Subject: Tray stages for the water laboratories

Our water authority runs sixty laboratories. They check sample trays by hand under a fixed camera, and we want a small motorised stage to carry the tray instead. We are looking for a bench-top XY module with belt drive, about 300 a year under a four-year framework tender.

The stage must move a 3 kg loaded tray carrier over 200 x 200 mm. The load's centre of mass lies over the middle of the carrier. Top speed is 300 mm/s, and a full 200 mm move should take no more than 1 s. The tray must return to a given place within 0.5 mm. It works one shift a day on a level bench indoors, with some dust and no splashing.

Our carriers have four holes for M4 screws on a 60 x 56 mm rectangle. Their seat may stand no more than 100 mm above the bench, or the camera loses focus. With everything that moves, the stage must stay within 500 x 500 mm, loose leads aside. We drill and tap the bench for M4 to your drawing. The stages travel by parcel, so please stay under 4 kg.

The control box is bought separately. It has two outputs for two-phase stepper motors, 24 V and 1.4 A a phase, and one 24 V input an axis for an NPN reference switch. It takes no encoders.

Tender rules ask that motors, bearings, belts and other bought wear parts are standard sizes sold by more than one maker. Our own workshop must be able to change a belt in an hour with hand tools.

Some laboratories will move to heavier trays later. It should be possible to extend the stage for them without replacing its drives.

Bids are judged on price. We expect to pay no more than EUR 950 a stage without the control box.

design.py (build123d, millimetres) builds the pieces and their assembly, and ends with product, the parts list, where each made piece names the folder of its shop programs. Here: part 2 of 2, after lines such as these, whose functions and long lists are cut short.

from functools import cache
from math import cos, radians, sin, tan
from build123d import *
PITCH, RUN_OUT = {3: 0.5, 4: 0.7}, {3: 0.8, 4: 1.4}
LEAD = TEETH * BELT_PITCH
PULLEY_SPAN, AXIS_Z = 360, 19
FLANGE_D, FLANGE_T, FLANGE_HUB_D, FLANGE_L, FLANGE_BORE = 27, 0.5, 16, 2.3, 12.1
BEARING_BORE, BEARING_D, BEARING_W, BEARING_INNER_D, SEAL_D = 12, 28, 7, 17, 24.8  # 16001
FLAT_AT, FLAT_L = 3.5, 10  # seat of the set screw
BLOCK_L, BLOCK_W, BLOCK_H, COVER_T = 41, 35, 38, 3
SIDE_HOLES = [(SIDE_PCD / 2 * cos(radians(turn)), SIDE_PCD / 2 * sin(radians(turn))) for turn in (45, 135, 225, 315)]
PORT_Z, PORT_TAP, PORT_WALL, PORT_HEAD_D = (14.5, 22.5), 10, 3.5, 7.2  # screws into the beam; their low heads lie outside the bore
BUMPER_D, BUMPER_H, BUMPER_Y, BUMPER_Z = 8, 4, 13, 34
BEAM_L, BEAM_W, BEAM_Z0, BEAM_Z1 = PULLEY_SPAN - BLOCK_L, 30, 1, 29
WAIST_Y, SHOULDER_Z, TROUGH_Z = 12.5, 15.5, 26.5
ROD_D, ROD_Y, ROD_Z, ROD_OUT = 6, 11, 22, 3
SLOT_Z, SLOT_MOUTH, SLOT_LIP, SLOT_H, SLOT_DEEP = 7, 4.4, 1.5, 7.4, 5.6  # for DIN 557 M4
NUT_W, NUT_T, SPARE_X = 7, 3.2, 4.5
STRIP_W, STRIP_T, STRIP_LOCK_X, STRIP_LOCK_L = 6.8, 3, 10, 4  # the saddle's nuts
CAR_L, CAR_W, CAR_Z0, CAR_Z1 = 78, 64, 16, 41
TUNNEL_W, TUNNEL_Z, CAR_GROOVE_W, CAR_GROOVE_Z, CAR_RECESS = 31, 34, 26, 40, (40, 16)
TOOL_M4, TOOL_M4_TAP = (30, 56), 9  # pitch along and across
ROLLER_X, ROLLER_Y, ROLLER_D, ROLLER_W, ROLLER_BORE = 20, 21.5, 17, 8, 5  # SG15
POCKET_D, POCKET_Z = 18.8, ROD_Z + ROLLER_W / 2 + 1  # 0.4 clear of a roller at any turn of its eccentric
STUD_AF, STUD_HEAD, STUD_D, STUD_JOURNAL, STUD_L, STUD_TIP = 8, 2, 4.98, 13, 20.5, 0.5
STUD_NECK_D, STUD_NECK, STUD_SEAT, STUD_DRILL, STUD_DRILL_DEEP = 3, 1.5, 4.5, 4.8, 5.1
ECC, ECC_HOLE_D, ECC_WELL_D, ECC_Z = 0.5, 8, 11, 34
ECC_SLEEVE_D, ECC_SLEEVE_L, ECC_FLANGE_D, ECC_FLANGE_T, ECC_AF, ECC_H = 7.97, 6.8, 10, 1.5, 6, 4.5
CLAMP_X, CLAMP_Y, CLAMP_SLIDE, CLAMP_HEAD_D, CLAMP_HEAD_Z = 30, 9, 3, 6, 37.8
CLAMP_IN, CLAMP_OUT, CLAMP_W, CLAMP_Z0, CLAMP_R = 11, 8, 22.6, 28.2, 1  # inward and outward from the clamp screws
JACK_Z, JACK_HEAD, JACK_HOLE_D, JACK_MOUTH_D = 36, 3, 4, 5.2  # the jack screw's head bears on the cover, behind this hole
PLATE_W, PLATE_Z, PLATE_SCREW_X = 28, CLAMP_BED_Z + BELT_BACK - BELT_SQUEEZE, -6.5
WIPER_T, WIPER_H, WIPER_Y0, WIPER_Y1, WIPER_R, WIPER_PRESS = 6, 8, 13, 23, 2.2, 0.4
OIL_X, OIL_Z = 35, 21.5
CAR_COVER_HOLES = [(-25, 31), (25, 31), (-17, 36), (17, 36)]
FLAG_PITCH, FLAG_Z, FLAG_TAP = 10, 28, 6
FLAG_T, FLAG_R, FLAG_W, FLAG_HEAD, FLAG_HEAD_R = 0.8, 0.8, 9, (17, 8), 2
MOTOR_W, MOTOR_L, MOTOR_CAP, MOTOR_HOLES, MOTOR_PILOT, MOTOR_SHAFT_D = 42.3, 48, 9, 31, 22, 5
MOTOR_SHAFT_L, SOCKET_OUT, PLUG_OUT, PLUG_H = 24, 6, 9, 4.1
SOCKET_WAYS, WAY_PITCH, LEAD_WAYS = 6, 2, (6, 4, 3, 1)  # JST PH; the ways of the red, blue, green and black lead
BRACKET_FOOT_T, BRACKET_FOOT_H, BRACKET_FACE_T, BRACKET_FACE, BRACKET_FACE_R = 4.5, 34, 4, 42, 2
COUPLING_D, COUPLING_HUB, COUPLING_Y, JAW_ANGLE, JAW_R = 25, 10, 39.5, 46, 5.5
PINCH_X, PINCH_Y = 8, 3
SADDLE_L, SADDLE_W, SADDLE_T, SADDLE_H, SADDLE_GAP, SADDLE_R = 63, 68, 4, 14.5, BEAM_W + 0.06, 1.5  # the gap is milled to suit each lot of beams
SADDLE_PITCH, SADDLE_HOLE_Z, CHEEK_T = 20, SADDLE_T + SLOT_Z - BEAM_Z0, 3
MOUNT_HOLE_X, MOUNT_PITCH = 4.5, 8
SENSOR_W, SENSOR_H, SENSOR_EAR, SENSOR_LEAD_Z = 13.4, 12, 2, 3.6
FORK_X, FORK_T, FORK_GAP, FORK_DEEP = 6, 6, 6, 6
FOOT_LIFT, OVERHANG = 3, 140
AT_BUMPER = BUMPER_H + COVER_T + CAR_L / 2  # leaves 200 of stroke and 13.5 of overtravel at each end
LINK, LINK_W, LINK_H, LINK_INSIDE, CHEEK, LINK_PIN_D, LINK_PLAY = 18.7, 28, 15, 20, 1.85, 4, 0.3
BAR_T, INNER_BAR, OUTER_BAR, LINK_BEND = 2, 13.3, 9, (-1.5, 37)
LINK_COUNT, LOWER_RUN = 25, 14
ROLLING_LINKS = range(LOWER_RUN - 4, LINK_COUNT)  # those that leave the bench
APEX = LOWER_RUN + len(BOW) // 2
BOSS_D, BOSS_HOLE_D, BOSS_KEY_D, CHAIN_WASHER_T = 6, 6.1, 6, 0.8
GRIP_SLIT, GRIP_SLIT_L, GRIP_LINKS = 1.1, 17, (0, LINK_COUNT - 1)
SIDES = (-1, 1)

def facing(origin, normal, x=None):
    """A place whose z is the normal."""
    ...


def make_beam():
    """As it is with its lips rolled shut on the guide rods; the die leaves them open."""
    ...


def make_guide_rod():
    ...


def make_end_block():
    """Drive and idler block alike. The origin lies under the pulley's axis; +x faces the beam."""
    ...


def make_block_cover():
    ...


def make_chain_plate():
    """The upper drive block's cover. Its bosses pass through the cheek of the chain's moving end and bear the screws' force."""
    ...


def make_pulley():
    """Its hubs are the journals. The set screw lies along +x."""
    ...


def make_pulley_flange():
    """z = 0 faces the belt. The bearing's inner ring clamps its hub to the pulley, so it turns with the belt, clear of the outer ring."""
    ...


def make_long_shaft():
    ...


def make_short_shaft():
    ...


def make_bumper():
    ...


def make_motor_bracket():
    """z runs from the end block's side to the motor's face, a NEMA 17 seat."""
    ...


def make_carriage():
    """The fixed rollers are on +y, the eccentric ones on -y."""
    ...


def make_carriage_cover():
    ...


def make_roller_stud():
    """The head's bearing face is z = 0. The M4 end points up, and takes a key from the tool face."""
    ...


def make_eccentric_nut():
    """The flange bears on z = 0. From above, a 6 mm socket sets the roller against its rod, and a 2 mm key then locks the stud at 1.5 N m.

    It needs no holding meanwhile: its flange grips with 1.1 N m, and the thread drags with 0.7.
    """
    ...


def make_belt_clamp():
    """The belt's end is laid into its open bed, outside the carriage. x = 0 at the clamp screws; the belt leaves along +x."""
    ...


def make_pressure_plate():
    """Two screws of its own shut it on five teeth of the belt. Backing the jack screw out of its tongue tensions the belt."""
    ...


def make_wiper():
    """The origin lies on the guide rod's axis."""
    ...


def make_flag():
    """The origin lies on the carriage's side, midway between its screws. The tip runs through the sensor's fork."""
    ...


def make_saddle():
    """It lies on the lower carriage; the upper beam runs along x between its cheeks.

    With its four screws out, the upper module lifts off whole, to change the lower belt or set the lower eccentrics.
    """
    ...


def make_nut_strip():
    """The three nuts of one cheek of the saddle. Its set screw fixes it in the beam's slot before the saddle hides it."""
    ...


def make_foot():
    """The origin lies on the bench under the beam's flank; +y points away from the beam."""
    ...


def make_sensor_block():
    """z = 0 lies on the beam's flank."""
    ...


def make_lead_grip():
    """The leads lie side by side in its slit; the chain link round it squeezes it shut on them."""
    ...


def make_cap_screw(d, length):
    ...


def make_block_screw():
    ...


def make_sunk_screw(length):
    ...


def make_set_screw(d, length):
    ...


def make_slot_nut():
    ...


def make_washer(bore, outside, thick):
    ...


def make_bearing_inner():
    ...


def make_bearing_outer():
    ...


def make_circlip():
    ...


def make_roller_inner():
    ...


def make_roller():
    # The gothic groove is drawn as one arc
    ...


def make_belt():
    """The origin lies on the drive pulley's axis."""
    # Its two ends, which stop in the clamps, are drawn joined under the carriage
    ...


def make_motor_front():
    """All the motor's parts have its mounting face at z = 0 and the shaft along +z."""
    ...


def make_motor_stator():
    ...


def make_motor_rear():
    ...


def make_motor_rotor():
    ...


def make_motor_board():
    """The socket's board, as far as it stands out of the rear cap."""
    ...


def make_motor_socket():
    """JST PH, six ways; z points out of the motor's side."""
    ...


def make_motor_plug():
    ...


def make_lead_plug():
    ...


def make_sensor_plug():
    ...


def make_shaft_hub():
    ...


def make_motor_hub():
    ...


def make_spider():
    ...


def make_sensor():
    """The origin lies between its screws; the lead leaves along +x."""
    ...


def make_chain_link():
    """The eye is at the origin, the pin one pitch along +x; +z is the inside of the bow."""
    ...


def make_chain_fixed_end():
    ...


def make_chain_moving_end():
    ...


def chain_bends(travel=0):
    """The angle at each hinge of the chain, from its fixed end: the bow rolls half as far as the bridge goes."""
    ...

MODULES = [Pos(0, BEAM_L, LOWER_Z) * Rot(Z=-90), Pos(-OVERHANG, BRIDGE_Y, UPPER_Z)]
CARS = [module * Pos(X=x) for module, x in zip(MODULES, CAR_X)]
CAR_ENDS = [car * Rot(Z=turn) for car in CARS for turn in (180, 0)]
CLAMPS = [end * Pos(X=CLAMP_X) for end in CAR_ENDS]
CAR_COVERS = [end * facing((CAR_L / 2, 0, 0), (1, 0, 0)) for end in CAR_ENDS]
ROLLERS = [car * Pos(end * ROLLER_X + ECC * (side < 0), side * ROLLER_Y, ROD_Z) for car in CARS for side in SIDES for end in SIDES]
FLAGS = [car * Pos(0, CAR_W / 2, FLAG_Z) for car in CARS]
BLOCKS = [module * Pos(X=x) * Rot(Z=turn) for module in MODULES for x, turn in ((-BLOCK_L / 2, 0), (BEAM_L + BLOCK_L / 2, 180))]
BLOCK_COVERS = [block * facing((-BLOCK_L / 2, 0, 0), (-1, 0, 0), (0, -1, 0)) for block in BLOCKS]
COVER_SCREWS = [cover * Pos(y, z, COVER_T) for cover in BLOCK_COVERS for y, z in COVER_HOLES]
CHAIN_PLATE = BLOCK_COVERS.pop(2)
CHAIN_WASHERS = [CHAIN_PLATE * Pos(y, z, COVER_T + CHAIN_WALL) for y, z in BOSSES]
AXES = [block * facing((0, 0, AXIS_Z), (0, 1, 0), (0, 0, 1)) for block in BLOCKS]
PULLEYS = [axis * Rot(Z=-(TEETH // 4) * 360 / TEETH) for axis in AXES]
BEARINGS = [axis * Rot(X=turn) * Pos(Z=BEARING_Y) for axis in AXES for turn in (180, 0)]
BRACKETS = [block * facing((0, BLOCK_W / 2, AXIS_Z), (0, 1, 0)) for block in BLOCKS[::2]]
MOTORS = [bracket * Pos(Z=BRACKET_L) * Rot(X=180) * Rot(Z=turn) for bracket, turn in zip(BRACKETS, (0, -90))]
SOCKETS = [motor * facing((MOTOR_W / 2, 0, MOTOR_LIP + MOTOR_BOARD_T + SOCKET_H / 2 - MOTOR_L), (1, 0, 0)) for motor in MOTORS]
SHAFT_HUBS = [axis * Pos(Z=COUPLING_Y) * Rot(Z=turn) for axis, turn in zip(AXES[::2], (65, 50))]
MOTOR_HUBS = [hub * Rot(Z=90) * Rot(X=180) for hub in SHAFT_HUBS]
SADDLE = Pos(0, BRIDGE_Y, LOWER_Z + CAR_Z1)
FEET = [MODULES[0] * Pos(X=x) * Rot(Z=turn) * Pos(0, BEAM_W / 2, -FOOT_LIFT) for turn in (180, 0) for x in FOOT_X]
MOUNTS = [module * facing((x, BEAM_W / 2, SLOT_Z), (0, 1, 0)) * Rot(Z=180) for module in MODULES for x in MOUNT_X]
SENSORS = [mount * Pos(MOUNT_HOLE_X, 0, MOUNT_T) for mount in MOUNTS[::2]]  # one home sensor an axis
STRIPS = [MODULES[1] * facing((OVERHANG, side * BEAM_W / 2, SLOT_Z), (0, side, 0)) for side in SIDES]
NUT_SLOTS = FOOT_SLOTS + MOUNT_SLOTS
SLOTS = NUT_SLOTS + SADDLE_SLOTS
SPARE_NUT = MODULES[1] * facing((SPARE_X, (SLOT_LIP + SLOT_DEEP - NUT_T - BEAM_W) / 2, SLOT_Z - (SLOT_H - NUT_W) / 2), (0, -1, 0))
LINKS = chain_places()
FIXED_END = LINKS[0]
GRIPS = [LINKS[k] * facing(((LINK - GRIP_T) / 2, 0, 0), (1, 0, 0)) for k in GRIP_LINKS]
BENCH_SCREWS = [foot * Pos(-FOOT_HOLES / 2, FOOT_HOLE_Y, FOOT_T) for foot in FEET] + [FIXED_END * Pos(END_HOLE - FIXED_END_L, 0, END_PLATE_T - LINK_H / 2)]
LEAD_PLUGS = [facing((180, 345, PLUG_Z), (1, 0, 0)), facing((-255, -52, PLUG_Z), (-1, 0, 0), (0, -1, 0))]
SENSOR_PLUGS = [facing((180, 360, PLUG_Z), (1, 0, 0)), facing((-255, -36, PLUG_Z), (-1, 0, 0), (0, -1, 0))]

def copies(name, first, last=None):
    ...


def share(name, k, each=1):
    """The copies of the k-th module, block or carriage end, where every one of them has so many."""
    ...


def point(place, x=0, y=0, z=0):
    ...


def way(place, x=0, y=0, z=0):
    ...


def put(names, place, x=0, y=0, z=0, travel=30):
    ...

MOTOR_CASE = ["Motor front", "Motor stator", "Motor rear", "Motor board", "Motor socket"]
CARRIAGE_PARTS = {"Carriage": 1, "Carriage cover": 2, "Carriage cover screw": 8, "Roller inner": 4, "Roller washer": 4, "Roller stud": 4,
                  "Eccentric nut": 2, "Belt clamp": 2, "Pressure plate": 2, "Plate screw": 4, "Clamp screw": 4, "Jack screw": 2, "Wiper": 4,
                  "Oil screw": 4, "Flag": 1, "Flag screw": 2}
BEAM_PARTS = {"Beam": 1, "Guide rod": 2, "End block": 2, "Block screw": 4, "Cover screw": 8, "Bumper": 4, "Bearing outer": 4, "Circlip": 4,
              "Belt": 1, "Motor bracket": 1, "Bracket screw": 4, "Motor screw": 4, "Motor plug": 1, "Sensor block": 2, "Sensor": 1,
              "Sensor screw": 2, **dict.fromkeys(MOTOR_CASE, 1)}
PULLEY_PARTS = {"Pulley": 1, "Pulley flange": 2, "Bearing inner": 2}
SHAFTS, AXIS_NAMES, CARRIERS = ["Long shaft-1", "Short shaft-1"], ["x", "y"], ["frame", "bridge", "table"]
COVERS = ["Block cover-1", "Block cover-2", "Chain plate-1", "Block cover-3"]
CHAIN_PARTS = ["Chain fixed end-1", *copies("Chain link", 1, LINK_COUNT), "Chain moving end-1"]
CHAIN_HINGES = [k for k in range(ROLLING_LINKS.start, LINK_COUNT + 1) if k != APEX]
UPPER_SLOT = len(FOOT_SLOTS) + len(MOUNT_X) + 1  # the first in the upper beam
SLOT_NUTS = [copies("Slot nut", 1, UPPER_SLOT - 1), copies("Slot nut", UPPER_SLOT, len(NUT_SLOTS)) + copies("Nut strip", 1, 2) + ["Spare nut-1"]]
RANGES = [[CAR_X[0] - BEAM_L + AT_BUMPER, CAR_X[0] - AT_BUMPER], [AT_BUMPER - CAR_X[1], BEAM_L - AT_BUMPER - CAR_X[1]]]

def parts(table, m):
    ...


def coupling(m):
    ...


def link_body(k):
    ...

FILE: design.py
def chain_hinge(k):
    """Below the bow's apex a link hangs on the one before it, above the apex on the one after."""
    on, moves = (k - 1, k) if k < APEX else (k, k - 1)
    return {"name": f"chain {k + 1}", "type": "hinge", "on": link_body(on), "moves": link_body(moves), "at": point(LINKS[k]), "axis": [moves - on, 0, 0],
            "range": [end - chain_bends()[k] for end in LINK_BEND], "limp": True}


def carriage_steps(m):
    car = CARS[m]
    return [{"put": share("Carriage", m)},
            put(share("Eccentric nut", m, 2), car, z=1),
            put(share("Roller washer", m, 4), car, z=-1),
            put(share("Roller", m, 4) + share("Roller inner", m, 4), car, z=-1),
            put(share("Roller stud", m, 4), car, z=-1)]


def pulley_steps(k):
    """The bearings are pressed on by their inner rings, up to the flanges. The unit then slides into its block against the first circlip."""
    block, bearings = BLOCKS[k], list(zip((2 * k, 2 * k + 1), SIDES))
    unit = [{"put": share("Pulley", k)}]
    for j, side in bearings:
        unit += [put(share("Pulley flange", j), block, y=side), put(share("Bearing inner", j) + share("Bearing outer", j), block, y=side)]
    if k % 2 == 0:
        unit += [put([SHAFTS[k // 2]], block, y=-1, travel=70), put(share("Set screw", k // 2), PULLEYS[k], x=1)]
    return [put(share("Circlip", 2 * k + 1), block, y=1),
            {"group": f"pulley unit {k + 1}", "steps": unit},
            put([f"@pulley unit {k + 1}"], block, y=-1, travel=60),
            put(share("Circlip", 2 * k), block, y=-1)]


def belt_end_steps(k):
    """Each end of the belt is clamped in the open, above the beam; it then slides into the carriage, and the cover closes behind it."""
    end, outward = CAR_ENDS[k], SIDES[k % 2]
    clamp = [{"put": share("Belt clamp", k)},
             put(share("Pressure plate", k), end, z=1),
             put(share("Plate screw", k, 2), end, z=1),
             put(share("Jack screw", k), end, x=1)]
    return [{"group": f"belt end {k + 1}", "steps": clamp},
            put([f"@belt end {k + 1}"], end, x=1, travel=25),
            put(share("Clamp screw", k, 2), end, z=1),  # tightened once the jack screw has tensioned the belt
            put(share("Wiper", k, 2), end, x=1),
            put(share("Carriage cover", k), end, x=1),
            put(share("Carriage cover screw", k, 4), end, x=1),
            put(share("Oil screw", k, 2), CARS[k // 2], y=outward)]


def module_steps(m):
    module, name, both = MODULES[m], AXIS_NAMES[m], (2 * m, 2 * m + 1)
    steps = [{"put": share("Beam", m)},
             put(share("Guide rod", m, 2), module, x=1, travel=PULLEY_SPAN),  # into the open seats, whose lips are then rolled shut
             put(SLOT_NUTS[m], module, x=1, travel=PULLEY_SPAN)]
    if name == "y":
        steps += [put(share("Strip screw", k), strip, z=1) for k, strip in enumerate(STRIPS)]
    steps += [{"group": f"{name} carriage", "steps": carriage_steps(m)}, put([f"@{name} carriage"], module, x=1, travel=250)]
    for k in both:
        steps += [put(share("End block", k), BLOCKS[k], x=-1),
                  put(share("Block screw", k, 2), BLOCKS[k], x=-1, travel=60),
                  put(share("Bumper", k, 2), BLOCKS[k], x=1),
                  *pulley_steps(k)]
    steps.append({"put": share("Belt", m), "in_place": "threaded"})  # through the beam, and round each pulley by its block's window
    for k in both:
        steps += [*belt_end_steps(k), put([COVERS[k]], BLOCKS[k], x=-1), put(share("Cover screw", k, 4), BLOCKS[k], x=-1)]
    # The bracket's screws are stood in its foot on the bench, and driven straight through the key holes once it is on the block
    bracket = [{"put": share("Motor bracket", m)},
               *[{"put": share("Bracket screw", k, 2), "path": [way(module, y=12), way(module, z=side * 20)]} for k, side in zip(both, SIDES)]]
    return steps + [put(coupling(m), module, y=1),
                    put(share("Pinch screw", m), SHAFT_HUBS[m], y=1),
                    put(share("Pinch screw", m + 2), MOTOR_HUBS[m], y=1),  # tightened through the bracket's window once the motor is on
                    {"group": f"{name} bracket", "steps": bracket},
                    put([f"@{name} bracket"], module, y=1, travel=50),
                    put([f"{part}-{m + 1}" for part in MOTOR_CASE + ["Motor rotor"]], module, y=1),
                    put(share("Motor screw", m, 4), module, y=-1, travel=15),  # driven with a ball-end key, 9 deg off line, past the end block
                    put(share("Motor plug", m), SOCKETS[m], z=1, travel=10),
                    put(share("Sensor block", m, 2), module, y=1),
                    put(share("Slot screw", 4 + m, 2), module, y=1),
                    put(share("Sensor", m), module, y=1),
                    put(share("Sensor screw", m, 2), module, y=1)]


def chain_steps():
    steps = [put(CHAIN_PARTS[:1], FIXED_END, z=1),
             put(CHAIN_PARTS[-1:], CHAIN_PLATE, z=1),
             {"put": copies("Chain washer", 1, 2), "path": [way(CHAIN_PLATE, z=2), way(CHAIN_PLATE, y=-15)]},
             put(copies("Chain screw", 1, 2), CHAIN_PLATE, z=1, travel=35)]
    for n, (k, inward) in enumerate(zip(GRIP_LINKS, (1, -1))):
        steps += [{"put": share("Chain link", k), "in_place": "opened"}, put(share("Lead grip", n), LINKS[k], x=inward, travel=22)]
    return steps + [{"put": share("Chain link", k), "in_place": "opened"} for k in range(LINK_COUNT) if k not in GRIP_LINKS]


def through_chain(across):
    """A lead's way from the chain's moving end to its fixed end."""
    return [[link_body(k), point(LINKS[k], LINK / 2, across), way(LINKS[k], -1)] for k in reversed(range(len(LINKS) - 1))]


def motor_lead(m, k):
    pin, across = 2 * k - 3, 2 * k - 6
    contact = ((SOCKET_WAYS + 1) / 2 - LEAD_WAYS[k]) * WAY_PITCH
    start = [CARRIERS[m], point(SOCKETS[m], contact, 0, PLUG_OUT), way(SOCKETS[m], z=1)]
    end = ["frame", point(LEAD_PLUGS[m], 1.25 * pin * (-1) ** m), way(LEAD_PLUGS[m], z=1)]
    if m == 0:
        return [start, ["frame", point(SOCKETS[0], pin - 2, -16, PLUG_OUT + 11), [1, 0, -0.15]], end]
    eye = LINKS[-1]
    return [start,
            ["bridge", point(SOCKETS[1], pin - 8, 26, PLUG_OUT + 10), [-0.45, -1, 0]],
            ["bridge", point(eye, -14, across, 38), [0, -1, 0.3]],
            ["bridge", point(eye, 8, across, 12), [0, 0, 1]],
            *through_chain(across),
            ["frame", point(FIXED_END, -32, across - 1, 1), [-0.4, -1, 0]],
            ["frame", point(FIXED_END, -57 + pin, across + 20, -2), [-1, -0.8, -0.2]], end]


def sensor_lead(m):
    start = [CARRIERS[m], point(SENSORS[m], FORK_X + FORK_T / 2, 0, SENSOR_LEAD_Z), way(SENSORS[m], x=1)]
    end = ["frame", point(SENSOR_PLUGS[m]), way(SENSOR_PLUGS[m], z=1)]
    if m == 0:
        return [start, ["frame", point(MODULES[0], 26, 27, 5), [0.4, 1, -0.3]],
                *[["frame", point(MODULES[0], 2.2, y, 1.3 - FOOT_LIFT), [1, 0, 0]] for y in (48, 120)], end]
    eye, across = LINKS[-1], 5
    return [start,
            ["bridge", point(MODULES[1], -5, 27, -4), [-1, 0, 0]],
            ["bridge", point(MODULES[1], -42, 20, -3), [-1, -0.3, 0.1]],
            ["bridge", point(eye, 8, across, 12), [0, 0, 1]],
            *through_chain(across),
            ["frame", point(FIXED_END, -26, across + 2.5, 5), [-0.2, -1, 0.3]],
            ["frame", point(FIXED_END, -43, across + 9, 7), [-0.7, -1, -0.1]], end]


def move(links, y, seconds):
    """The tool goes to y and to the x at which the chain's bow has rolled on by so many links."""
    x = 2 * LINK * links
    bow = {f"chain {k + 1}": chain_bends(x)[k] - chain_bends()[k] for k in CHAIN_HINGES[1:-1]}
    return {"move": {"x": x, "y": y, **bow}, "seconds": seconds, "steady": True}


if __name__ == "__main__":
    beam, rod, end_block, block_cover, pulley, bumper = make_beam(), make_guide_rod(), make_end_block(), make_block_cover(), make_pulley(), make_bumper()
    carriage, carriage_cover, stud, eccentric = make_carriage(), make_carriage_cover(), make_roller_stud(), make_eccentric_nut()
    belt_clamp, pressure_plate, wiper, flag = make_belt_clamp(), make_pressure_plate(), make_wiper(), make_flag()
    motor_bracket, foot, sensor_block, sensor = make_motor_bracket(), make_foot(), make_sensor_block(), make_sensor()
    bearing_inner, bearing_outer, circlip, belt = make_bearing_inner(), make_bearing_outer(), make_circlip(), make_belt()
    roller, roller_inner, washer, slot_nut, sunk_screw = make_roller(), make_roller_inner(), make_washer(5.3, 10, 1), make_slot_nut(), make_sunk_screw(8)
    flange, block_screw, nut_strip, chain_washer = make_pulley_flange(), make_block_screw(), make_nut_strip(), make_washer(3.2, 9, CHAIN_WASHER_T)
    front, stator, rear, rotor, socket = make_motor_front(), make_motor_stator(), make_motor_rear(), make_motor_rotor(), make_motor_socket()
    shaft_hub, motor_hub, spider, chain_link = make_shaft_hub(), make_motor_hub(), make_spider(), make_chain_link()
    board, motor_plug, lead_plug, sensor_plug, lead_grip = make_motor_board(), make_motor_plug(), make_lead_plug(), make_sensor_plug(), make_lead_grip()

    assembly = Compound(children=[
        *[p * beam for p in MODULES],  # Beam
        *[p * facing((-ROD_OUT, s * ROD_Y, ROD_Z), (1, 0, 0)) * rod for p in MODULES for s in SIDES],  # Guide rod
        *[p * end_block for p in BLOCKS],  # End block
        *[p * facing((BLOCK_L / 2 - PORT_WALL, 0, z), (-1, 0, 0)) * block_screw for p in BLOCKS for z in PORT_Z],  # Block screw
        *[p * block_cover for p in BLOCK_COVERS],  # Block cover
        CHAIN_PLATE * make_chain_plate(),  # Chain plate-1
        *[p * sunk_screw for p in COVER_SCREWS],  # Cover screw
        *[p * facing((BLOCK_L / 2, s * BUMPER_Y, BUMPER_Z), (1, 0, 0)) * bumper for p in BLOCKS for s in SIDES],  # Bumper
        *[p * pulley for p in PULLEYS],  # Pulley
        *[p * Pos(Z=-FLANGE_L) * flange for p in BEARINGS],  # Pulley flange
        *[p * bearing_inner for p in BEARINGS],  # Bearing inner
        *[p * bearing_outer for p in BEARINGS],  # Bearing outer
        *[p * Pos(Z=BEARING_W) * Rot(Z=60) * circlip for p in BEARINGS],  # Circlip
        PULLEYS[0] * make_long_shaft(),  # Long shaft-1
        PULLEYS[2] * make_short_shaft(),  # Short shaft-1
        *[p * facing((FLAT_AT + 6, 0, 0), (1, 0, 0)) * make_set_screw(4, 6) for p in PULLEYS[::2]],  # Set screw
        *[p * Pos(Z=AXIS_Z) * belt for p in BLOCKS[::2]],  # Belt
        *[p * shaft_hub for p in SHAFT_HUBS],  # Shaft hub
        *[p * spider for p in SHAFT_HUBS],  # Spider
        *[p * motor_hub for p in MOTOR_HUBS],  # Motor hub
        *[p * facing((PINCH_X, PINCH_Y, -COUPLING_HUB), (0, 1, 0)) * make_cap_screw(3, 10) for p in SHAFT_HUBS + MOTOR_HUBS],  # Pinch screw
        *[p * motor_bracket for p in BRACKETS],  # Motor bracket
        *[p * Pos(Z=BRACKET_FOOT_T) * q * make_cap_screw(3, 10) for p in BRACKETS for q in Locations(*SIDE_HOLES)],  # Bracket screw
        *[p * front for p in MOTORS],  # Motor front
        *[p * stator for p in MOTORS],  # Motor stator
        *[p * rear for p in MOTORS],  # Motor rear
        *[p * rotor for p in MOTORS],  # Motor rotor
        *[p * board for p in MOTORS],  # Motor board
        *[p * socket for p in SOCKETS],  # Motor socket
        *[p * Pos(Z=1) * motor_plug for p in SOCKETS],  # Motor plug
        *[p * Pos(Z=BRACKET_FACE_T) * q * make_cap_screw(3, 8) for p in MOTORS for q in GridLocations(MOTOR_HOLES, MOTOR_HOLES, 2, 2)],  # Motor screw
        *[p * carriage for p in CARS],  # Carriage
        *[p * roller for p in ROLLERS],  # Roller
        *[p * roller_inner for p in ROLLERS],  # Roller inner
        *[p * Pos(Z=ROLLER_W / 2) * washer for p in ROLLERS],  # Roller washer
        *[p * Pos(Z=-ROLLER_W / 2) * stud for p in ROLLERS],  # Roller stud
        *[p * Pos(s * ROLLER_X, -ROLLER_Y, ECC_Z) * eccentric for p in CARS for s in SIDES],  # Eccentric nut
        *[p * Pos(Z=CLAMP_Z0) * belt_clamp for p in CLAMPS],  # Belt clamp
        *[p * Pos(Z=PLATE_Z) * pressure_plate for p in CLAMPS],  # Pressure plate
        *[p * Pos(PLATE_SCREW_X, s * CLAMP_Y, TUNNEL_Z) * make_sunk_screw(6) for p in CLAMPS for s in SIDES],  # Plate screw
        *[p * Pos(0, s * CLAMP_Y, CLAMP_HEAD_Z) * make_cap_screw(3, 10) for p in CLAMPS for s in SIDES],  # Clamp screw
        *[p * Pos(0, JACK_Z, -JACK_HEAD) * make_cap_screw(3, 8) for p in CAR_COVERS],  # Jack screw
        *[p * Pos(s * ROD_Y, ROD_Z, -WIPER_T) * Rot(Z=90 - 90 * s) * wiper for p in CAR_COVERS for s in SIDES],  # Wiper
        *[p * facing((e * OIL_X, s * CAR_W / 2, OIL_Z), (0, s, 0)) * sunk_screw for p in CARS for s in SIDES for e in SIDES],  # Oil screw
        *[p * carriage_cover for p in CAR_COVERS],  # Carriage cover
        *[p * Pos(y, z, COVER_T) * sunk_screw for p in CAR_COVERS for y, z in CAR_COVER_HOLES],  # Carriage cover screw
        *[p * flag for p in FLAGS],  # Flag
        *[p * facing((s * FLAG_PITCH / 2, FLAG_T, 0), (0, 1, 0)) * make_cap_screw(3, 6) for p in FLAGS for s in SIDES],  # Flag screw
        SADDLE * make_saddle(),  # Saddle-1
        *[SADDLE * Pos(Z=SADDLE_T) * q * make_cap_screw(4, 12) for q in GridLocations(TOOL_M4[1], 2 * TOOL_M4[0], 2, 2)],  # Saddle screw
        *[p * foot for p in FEET],  # Foot
        *[p * sensor_block for p in MOUNTS],  # Sensor block
        *[p * Pos(Z=-SLOT_LIP) * slot_nut for p in NUT_SLOTS],  # Slot nut
        *[p * Pos(Z=-SLOT_LIP - STRIP_T) * nut_strip for p in STRIPS],  # Nut strip
        *[p * Pos(STRIP_LOCK_X, 0, STRIP_LOCK_L - SLOT_DEEP) * make_set_screw(4, STRIP_LOCK_L) for p in STRIPS],  # Strip screw
        SPARE_NUT * slot_nut,  # Spare nut-1
        *[p * Pos(Z=CHEEK_T) * make_cap_screw(4, 8) for p in SLOTS],  # Slot screw
        *[p * sensor for p in SENSORS],  # Sensor
        *[p * Pos(0, s * MOUNT_PITCH / 2, SENSOR_EAR) * make_cap_screw(3, 6) for p in SENSORS for s in SIDES],  # Sensor screw
        FIXED_END * make_chain_fixed_end(),  # Chain fixed end-1
        *[p * chain_link for p in LINKS[:-1]],  # Chain link
        LINKS[-1] * make_chain_moving_end(),  # Chain moving end-1
        *[p * lead_grip for p in GRIPS],  # Lead grip
        *[p * chain_washer for p in CHAIN_WASHERS],  # Chain washer
        *[p * Pos(Z=CHAIN_WASHER_T) * make_cap_screw(3, 6) for p in CHAIN_WASHERS],  # Chain screw
        *[p * make_cap_screw(4, 8) for p in BENCH_SCREWS],  # Bench screw
        *[p * lead_plug for p in LEAD_PLUGS],  # Lead plug
        *[p * sensor_plug for p in SENSOR_PLUGS],  # Sensor plug
    ])

    def made(folder, material, finish, **more):
        return {"folder": folder, "material": material, "finish": finish, **more}

    def bought(name, material, finish, grams, **more):
        return {"bought": name, "material": material, "finish": finish, "grams": grams, **more}

    def thread(d, start, end, male=False):
        return {"male": male, "d": d, "pitch": PITCH[d], "from": start, "to": end}

    ALU, STAINLESS, BLACK = "aluminium 6061-T6", "stainless steel 303", "#19191c anodised"
    MOTOR = "stepper motor NEMA 17 x 48, 1.8 deg, 1.5 A, 0.55 N m, for 24 V drivers"
    COUPLING = "jaw coupling D25 L30, clamp hubs 5 and 8"
    ROLLER = "track roller bearing SG15, 5 x 17 x 8, grooved for a 6 mm rod"
    BEARING = "ball bearing 16001-2RS, 12 x 28 x 7"
    CHAIN = "cable chain 10 x 20 R28 with end links"

    product = {
        "name": "XY linear belt-drive module",
        "yearly": 300,
        "pieces": {
            "Beam": made("beam", "aluminium 6063-T6", "aluminium", set=True),
            "Guide rod": made("guide_rod", "hardened shaft steel", "chrome"),
            "End block": made("end_block", ALU, BLACK),
            "Block cover": made("block_cover", "aluminium 5052-H32", BLACK),
            "Chain plate": made("chain_plate", ALU, BLACK),
            "Pulley": made("pulley", ALU, "red anodised"),
            "Pulley flange": made("pulley_flange", ALU, "aluminium"),
            "Long shaft": made("long_shaft", STAINLESS, "stainless steel"),
            "Short shaft": made("short_shaft", STAINLESS, "stainless steel"),
            "Bumper": made("bumper", "TPU", "#d9662e plastic"),
            "Motor bracket": made("motor_bracket", ALU, BLACK),
            "Carriage": made("carriage", ALU, BLACK, threads=[
                thread(4, [s * ROLLER_X, ROLLER_Y, POCKET_Z + STUD_DRILL_DEEP], [s * ROLLER_X, ROLLER_Y, CAR_Z1]) for s in SIDES]),
            "Carriage cover": made("carriage_cover", "aluminium 5052-H32", BLACK),
            "Roller stud": made("roller_stud", "alloy steel 42CrMo4", "zinc steel", threads=[thread(4, [0, 0, STUD_JOURNAL + STUD_NECK], [0, 0, STUD_L], True)]),
            "Eccentric nut": made("eccentric_nut", STAINLESS, "stainless steel", threads=[thread(4, [ECC, 0, STUD_DRILL_DEEP - ECC_SLEEVE_L], [ECC, 0, ECC_H])]),
            "Belt clamp": made("belt_clamp", "mild steel S235", "zinc steel"),
            "Pressure plate": made("pressure_plate", ALU, "aluminium"),
            "Wiper": made("wiper", "felt", "white felt"),
            "Flag": made("flag", "stainless steel 304", "stainless steel"),
            "Saddle": made("saddle", ALU, BLACK),
            "Nut strip": made("nut_strip", "mild steel S235", "zinc steel"),
            "Foot": made("foot", ALU, BLACK),
            "Sensor block": made("sensor_block", ALU, "aluminium"),
            "Lead grip": made("lead_grip", "rubber EPDM", "black rubber"),
            "Motor front": bought(MOTOR, "aluminium", "aluminium", 35, threads=[
                thread(3, point(q), point(q, z=-5)) for q in GridLocations(MOTOR_HOLES, MOTOR_HOLES, 2, 2)]),
            "Motor stator": bought(MOTOR, "steel", "black paint", 205),
            "Motor rear": bought(MOTOR, "aluminium", "aluminium", 38),
            "Motor rotor": bought(MOTOR, "steel", "steel", 92),
            "Motor board": bought(MOTOR, "FR4", "#2f9a5c plastic", 0.3),
            "Motor socket": bought(MOTOR, "PA6", "white plastic", 1),
            "Shaft hub": bought(COUPLING, "aluminium", "aluminium", 13, threads=[thread(3, [PINCH_X, -0.5, -COUPLING_HUB], [PINCH_X, -8, -COUPLING_HUB])]),
            "Motor hub": bought(COUPLING, "aluminium", "aluminium", 14, threads=[thread(3, [PINCH_X, -0.5, -COUPLING_HUB], [PINCH_X, -8, -COUPLING_HUB])]),
            "Spider": bought(COUPLING, "TPU", "#d23a28 plastic", 3),
            "Belt": bought("timing belt HTD 3M, 9 wide, corded, open length", "rubber", "black rubber", 18),
            "Bearing inner": bought(BEARING, "bearing steel 100Cr6", "steel", 6),
            "Bearing outer": bought(BEARING, "bearing steel 100Cr6", "blackened steel", 14),
            "Circlip": bought("circlip DIN 472 28 x 1.2", "spring steel", "blackened steel", 1.8, flexible=True),
            "Roller": bought(ROLLER, "bearing steel 100Cr6", "steel", 7),
            "Roller inner": bought(ROLLER, "bearing steel 100Cr6", "steel", 2),
            "Chain link": bought(CHAIN, "PA6", "black plastic", 3),
            "Chain fixed end": bought(CHAIN, "PA6", "black plastic", 6),
            "Chain moving end": bought(CHAIN, "PA6", "black plastic", 6),
            "Sensor": bought("slotted optical sensor, L-shaped, 6 mm gap, 24 V NPN, with lead", "PBT-GF30", "black plastic", 1.5),
            "Motor plug": bought("plug JST PHR-6, 2 A", "PA6", "white plastic", 0.4),
            "Lead plug": bought("plug JST XHP-4, 3 A", "PA6", "white plastic", 0.4),
            "Sensor plug": bought("plug JST XHP-3", "PA6", "white plastic", 0.3),
            **dict.fromkeys(("Slot nut", "Spare nut"), bought("square nut DIN 557 M4", "steel", "zinc steel", 0.9, threads=[thread(4, [0, 0, 0], [0, 0, -NUT_T])])),
            "Roller washer": {"bought": "ISO7089 M5"},
            "Set screw": {"bought": "ISO4026 M4x6"},
            "Strip screw": {"bought": "ISO4026 M4x4"},
            "Pinch screw": {"bought": "ISO4762 M3x10", "finish": "blackened steel"},
            "Block screw": bought("low-head socket screw DIN 7984 M4x12", "steel", "zinc steel", 1.6, threads=[thread(4, [0, 0, 0], [0, 0, -12], True)]),
            "Chain washer": bought("large washer ISO 7093 M3, 3.2 x 9 x 0.8", "stainless steel 304", "stainless steel", 0.35),
            **{name: {"bought": size, "finish": "stainless steel"} for name, size in {
                "Saddle screw": "ISO4762 M4x12", "Slot screw": "ISO4762 M4x8", "Bench screw": "ISO4762 M4x8",
                "Bracket screw": "ISO4762 M3x10", "Clamp screw": "ISO4762 M3x10", "Jack screw": "ISO4762 M3x8", "Plate screw": "ISO10642 M3x6",
                "Motor screw": "ISO4762 M3x8", "Sensor screw": "ISO4762 M3x6", "Flag screw": "ISO4762 M3x6", "Chain screw": "ISO4762 M3x6",
                "Cover screw": "ISO10642 M3x8", "Carriage cover screw": "ISO10642 M3x8", "Oil screw": "ISO10642 M3x8"}.items()},
        },
        "bodies": {
            "frame": [],
            "bridge": parts(CARRIAGE_PARTS, 0) + parts(BEAM_PARTS, 1) + COVERS[2:] + ["Saddle-1"] + copies("Saddle screw", 1, 4)
            + SLOT_NUTS[1] + copies("Strip screw", 1, 2) + copies("Slot screw", UPPER_SLOT, len(SLOTS))
            + CHAIN_PARTS[-1:] + copies("Chain washer", 1, 2) + copies("Chain screw", 1, 2),
            "table": parts(CARRIAGE_PARTS, 1),
            **{f"{name} pulley": parts(PULLEY_PARTS, 2 * m) + [SHAFTS[m]] + share("Set screw", m) + coupling(m)
               + share("Pinch screw", m) + share("Pinch screw", m + 2) + share("Motor rotor", m) for m, name in enumerate(AXIS_NAMES)},
            **{f"{name} idler": parts(PULLEY_PARTS, 2 * m + 1) for m, name in enumerate(AXIS_NAMES)},
            **{f"roller {k + 1}": share("Roller", k) for k in range(len(ROLLERS))},
            **{link_body(k): share("Chain link", k) + (["Lead grip-2"] if k in GRIP_LINKS else []) for k in ROLLING_LINKS},
        },
        # Screws go in with threadlocker, but for those that set the belt and the eccentrics; it is not listed as a join
        "joins": [
            *[[copy, f"Beam-{m + 1}", "crimp"] for m in (0, 1) for copy in share("Guide rod", m, 2)],
            *[[copy, f"End block-{k + 1}", "press"] for k in range(4) for copy in share("Bumper", k, 2)],
            *[[copy, f"Pulley-{k + 1}", "press"] for k in range(4) for copy in share("Bearing inner", k, 2)],
            *[[f"Shaft hub-{m + 1}", SHAFTS[m], "clamp"] for m in (0, 1)],
            *[[f"Motor hub-{m}", f"Motor rotor-{m}", "clamp"] for m in (1, 2)],
            *[[f"Motor plug-{m}", f"Motor socket-{m}", "press"] for m in (1, 2)],  # the plug's friction lock
            *[[f"Lead grip-{n + 1}", f"Chain link-{k + 1}", "press"] for n, k in enumerate(GRIP_LINKS)],
            ["Spare nut-1", "Beam-2", "rests"],  # loose in its slot, shut in by the end block
            *[[*CHAIN_PARTS[k:k + 2], "linked"] for k in range(LINK_COUNT + 1) if link_body(k - 1) == link_body(k)],
        ],
        "joints": [
            {"name": "x", "type": "slide", "on": "frame", "moves": "bridge", "at": point(CARS[0], z=ROD_Z), "axis": [0, 1, 0], "range": RANGES[0]},
            {"name": "y", "type": "slide", "on": "bridge", "moves": "table", "at": point(CARS[1], z=ROD_Z), "axis": [1, 0, 0], "range": RANGES[1]},
            *[{"name": f"{name} {wheel}", "type": "hinge", "on": CARRIERS[m], "moves": f"{name} {wheel}", "at": point(AXES[2 * m + k]), "axis": way(MODULES[m], y=1)}
              for m, name in enumerate(AXIS_NAMES) for k, wheel in enumerate(("pulley", "idler"))],
            *[{"name": f"roller {k + 1}", "type": "hinge", "on": CARRIERS[1 + k // 4], "moves": f"roller {k + 1}", "at": point(p), "axis": [0, 0, 1]}
              for k, p in enumerate(ROLLERS)],
            *[chain_hinge(k) for k in CHAIN_HINGES],
        ],
        "stops": [{"joint": AXIS_NAMES[k // 2], "at": at, "between": [f"Carriage cover-{k + 1}", f"Bumper-{2 * k + 1}"]}
                  for k, at in enumerate(RANGES[0][::-1] + RANGES[1])],
        "loops": [{"between": [link_body(APEX - 1), link_body(APEX)], "at": point(LINKS[APEX]), "axis": [1, 0, 0]}],
        "couples": [
            *[{"follows": f"{name} pulley", "drive": name, "ratio": SIDES[m] * 360 / LEAD, "between": [f"Pulley-{2 * m + 1}", f"Belt clamp-{2 * m + 1}"],
               "belt": f"Belt-{m + 1}"} for m, name in enumerate(AXIS_NAMES)],
            *[{"follows": f"{name} idler", "drive": f"{name} pulley", "between": [f"Pulley-{2 * m + 2}", f"Pulley-{2 * m + 1}"], "belt": f"Belt-{m + 1}"}
              for m, name in enumerate(AXIS_NAMES)],
            *[{"follows": f"roller {k + 1}", "drive": AXIS_NAMES[k // 4], "between": [f"Roller-{k + 1}", f"Guide rod-{k // 2 + 1}"], "friction": True}
              for k in range(len(ROLLERS))],
        ],
        # At 1.4 A the motor gives 0.51 N m at rest and an estimated 0.4 N m at 240 rpm, on a pitch radius of 11.94 mm.
        # With the payload, x moves 5 kg: 18 N at 2 m/s2, with an estimated 8 N of drag.
        "drives": [{"joint": name, "by": [f"Motor stator-{m + 1}", f"Motor rotor-{m + 1}"], "rated": 33, "peak": 42, "speed": 300, "brake": False}
                   for m, name in enumerate(AXIS_NAMES)],
        "tools": [{"on": "Carriage-2", "at": point(CARS[1], z=CAR_Z1), "payload_kg": 3}],
        # The control box is a unit of its own. It holds the supply, two step drivers, the controller and the stop button.
        # Motor rail: 24 V, 4.5 A from the box's supply, through a 4 A fuse and a relay that the stop button drops, to both drivers.
        # Sensor rail: 24 V, 0.05 A from the same supply, through a 0.25 A fuse, ahead of the relay.
        # x motor: driver 1, 1.4 A rms and 2 A peak, the plug's rating; four AWG 24 wires (black and green: A, red and blue: B) from Lead plug-1 to Motor plug-1.
        # y motor: driver 2, set alike; four such wires from Lead plug-2 through the cable chain to Motor plug-2.
        # Motor plugs: coil A on ways 1 (black) and 3 (green), coil B on 4 (blue) and 6 (red); 2 and 5 are empty. Lead plugs: black, green, blue, red on 1 to 4.
        # x home sensor: NPN input 1, 15 mA; three cores (24 V, 0 V, signal) from Sensor plug-1.
        # y home sensor: NPN input 2, 15 mA; three cores from Sensor plug-2 through the cable chain.
        # The sensors conduct while lit, so a broken lead stops the axis. The far ends are the controller's limits, then the bumpers.
        # Homing runs at 50 mm/s and stops in 0.6 of the 7.5 that the sensor leaves; from full speed the axes brake inside their 200 of stroke.
        # The steppers run open loop on level axes: there is no brake, encoder or fan.
        "cables": [
            *[{"d": 1.5, "finish": f"{colour} plastic", "through": motor_lead(m, k)}
              for m in (0, 1) for k, colour in enumerate(("#c22a45", "#2a6fd0", "#1fa58c", "black"))],
            *[{"d": 2.4, "finish": "black rubber", "through": sensor_lead(m)} for m in (0, 1)],
        ],
        "order": [
            *module_steps(0),
            *[step for k, side in enumerate(SIDES) for step in (put(share("Foot", k, 2), MODULES[0], y=side), put(share("Slot screw", k, 4), MODULES[0], y=side))],
            put(["Saddle-1"], SADDLE, z=1),
            put(copies("Saddle screw", 1, 4), SADDLE, z=1),
            {"group": "y module", "steps": module_steps(1)},
            put(["@y module"], SADDLE, z=1),
            *[put(share("Slot screw", 4 + k, 3), SADDLE, y=side) for k, side in enumerate(SIDES)],
            *[step for m, car in enumerate(CARS) for step in (put(share("Flag", m), car, y=1), put(share("Flag screw", m, 2), car, y=1))],
            *chain_steps(),
            put(copies("Bench screw", 1, len(BENCH_SCREWS)), FIXED_END, z=1, travel=50),
            {"put": copies("Lead plug", 1, 2) + copies("Sensor plug", 1, 2), "from": [0, 0, 1], "travel": 20},
        ],
        "show": [*[move(-k, -28 * k, 0.3) for k in (1, 2, 3)], move(-3, 114, 1.3), *[move(k, 114, 0.25) for k in (-2, -1, 0, 1, 2)], move(2.4, 114, 0.1),
                 move(2.4, -84, 1.3), move(2, -70, 0.15), move(1, -35, 0.35), move(0, 0, 0.35)],
        "carries": [{"on": ["Carriage-2"], "newtons": 30}],
        "stands": False,
        "mounted": copies("Foot", 1, 4) + copies("Bench screw", 1, len(BENCH_SCREWS)) + ["Chain fixed end-1"],
        "spec": {"grams": 3400, "volts": 24, "mates": [["Motor bracket-1", "NEMA 17"]],
                 # Payload and upper carriage, at full reach
                 "loads": [{"on": "Beam-2", "newtons": 33, "way": [0, 0, -1], "at": point(MODULES[1], BEAM_L - AT_BUMPER, 0, TROUGH_Z)}]},
    }
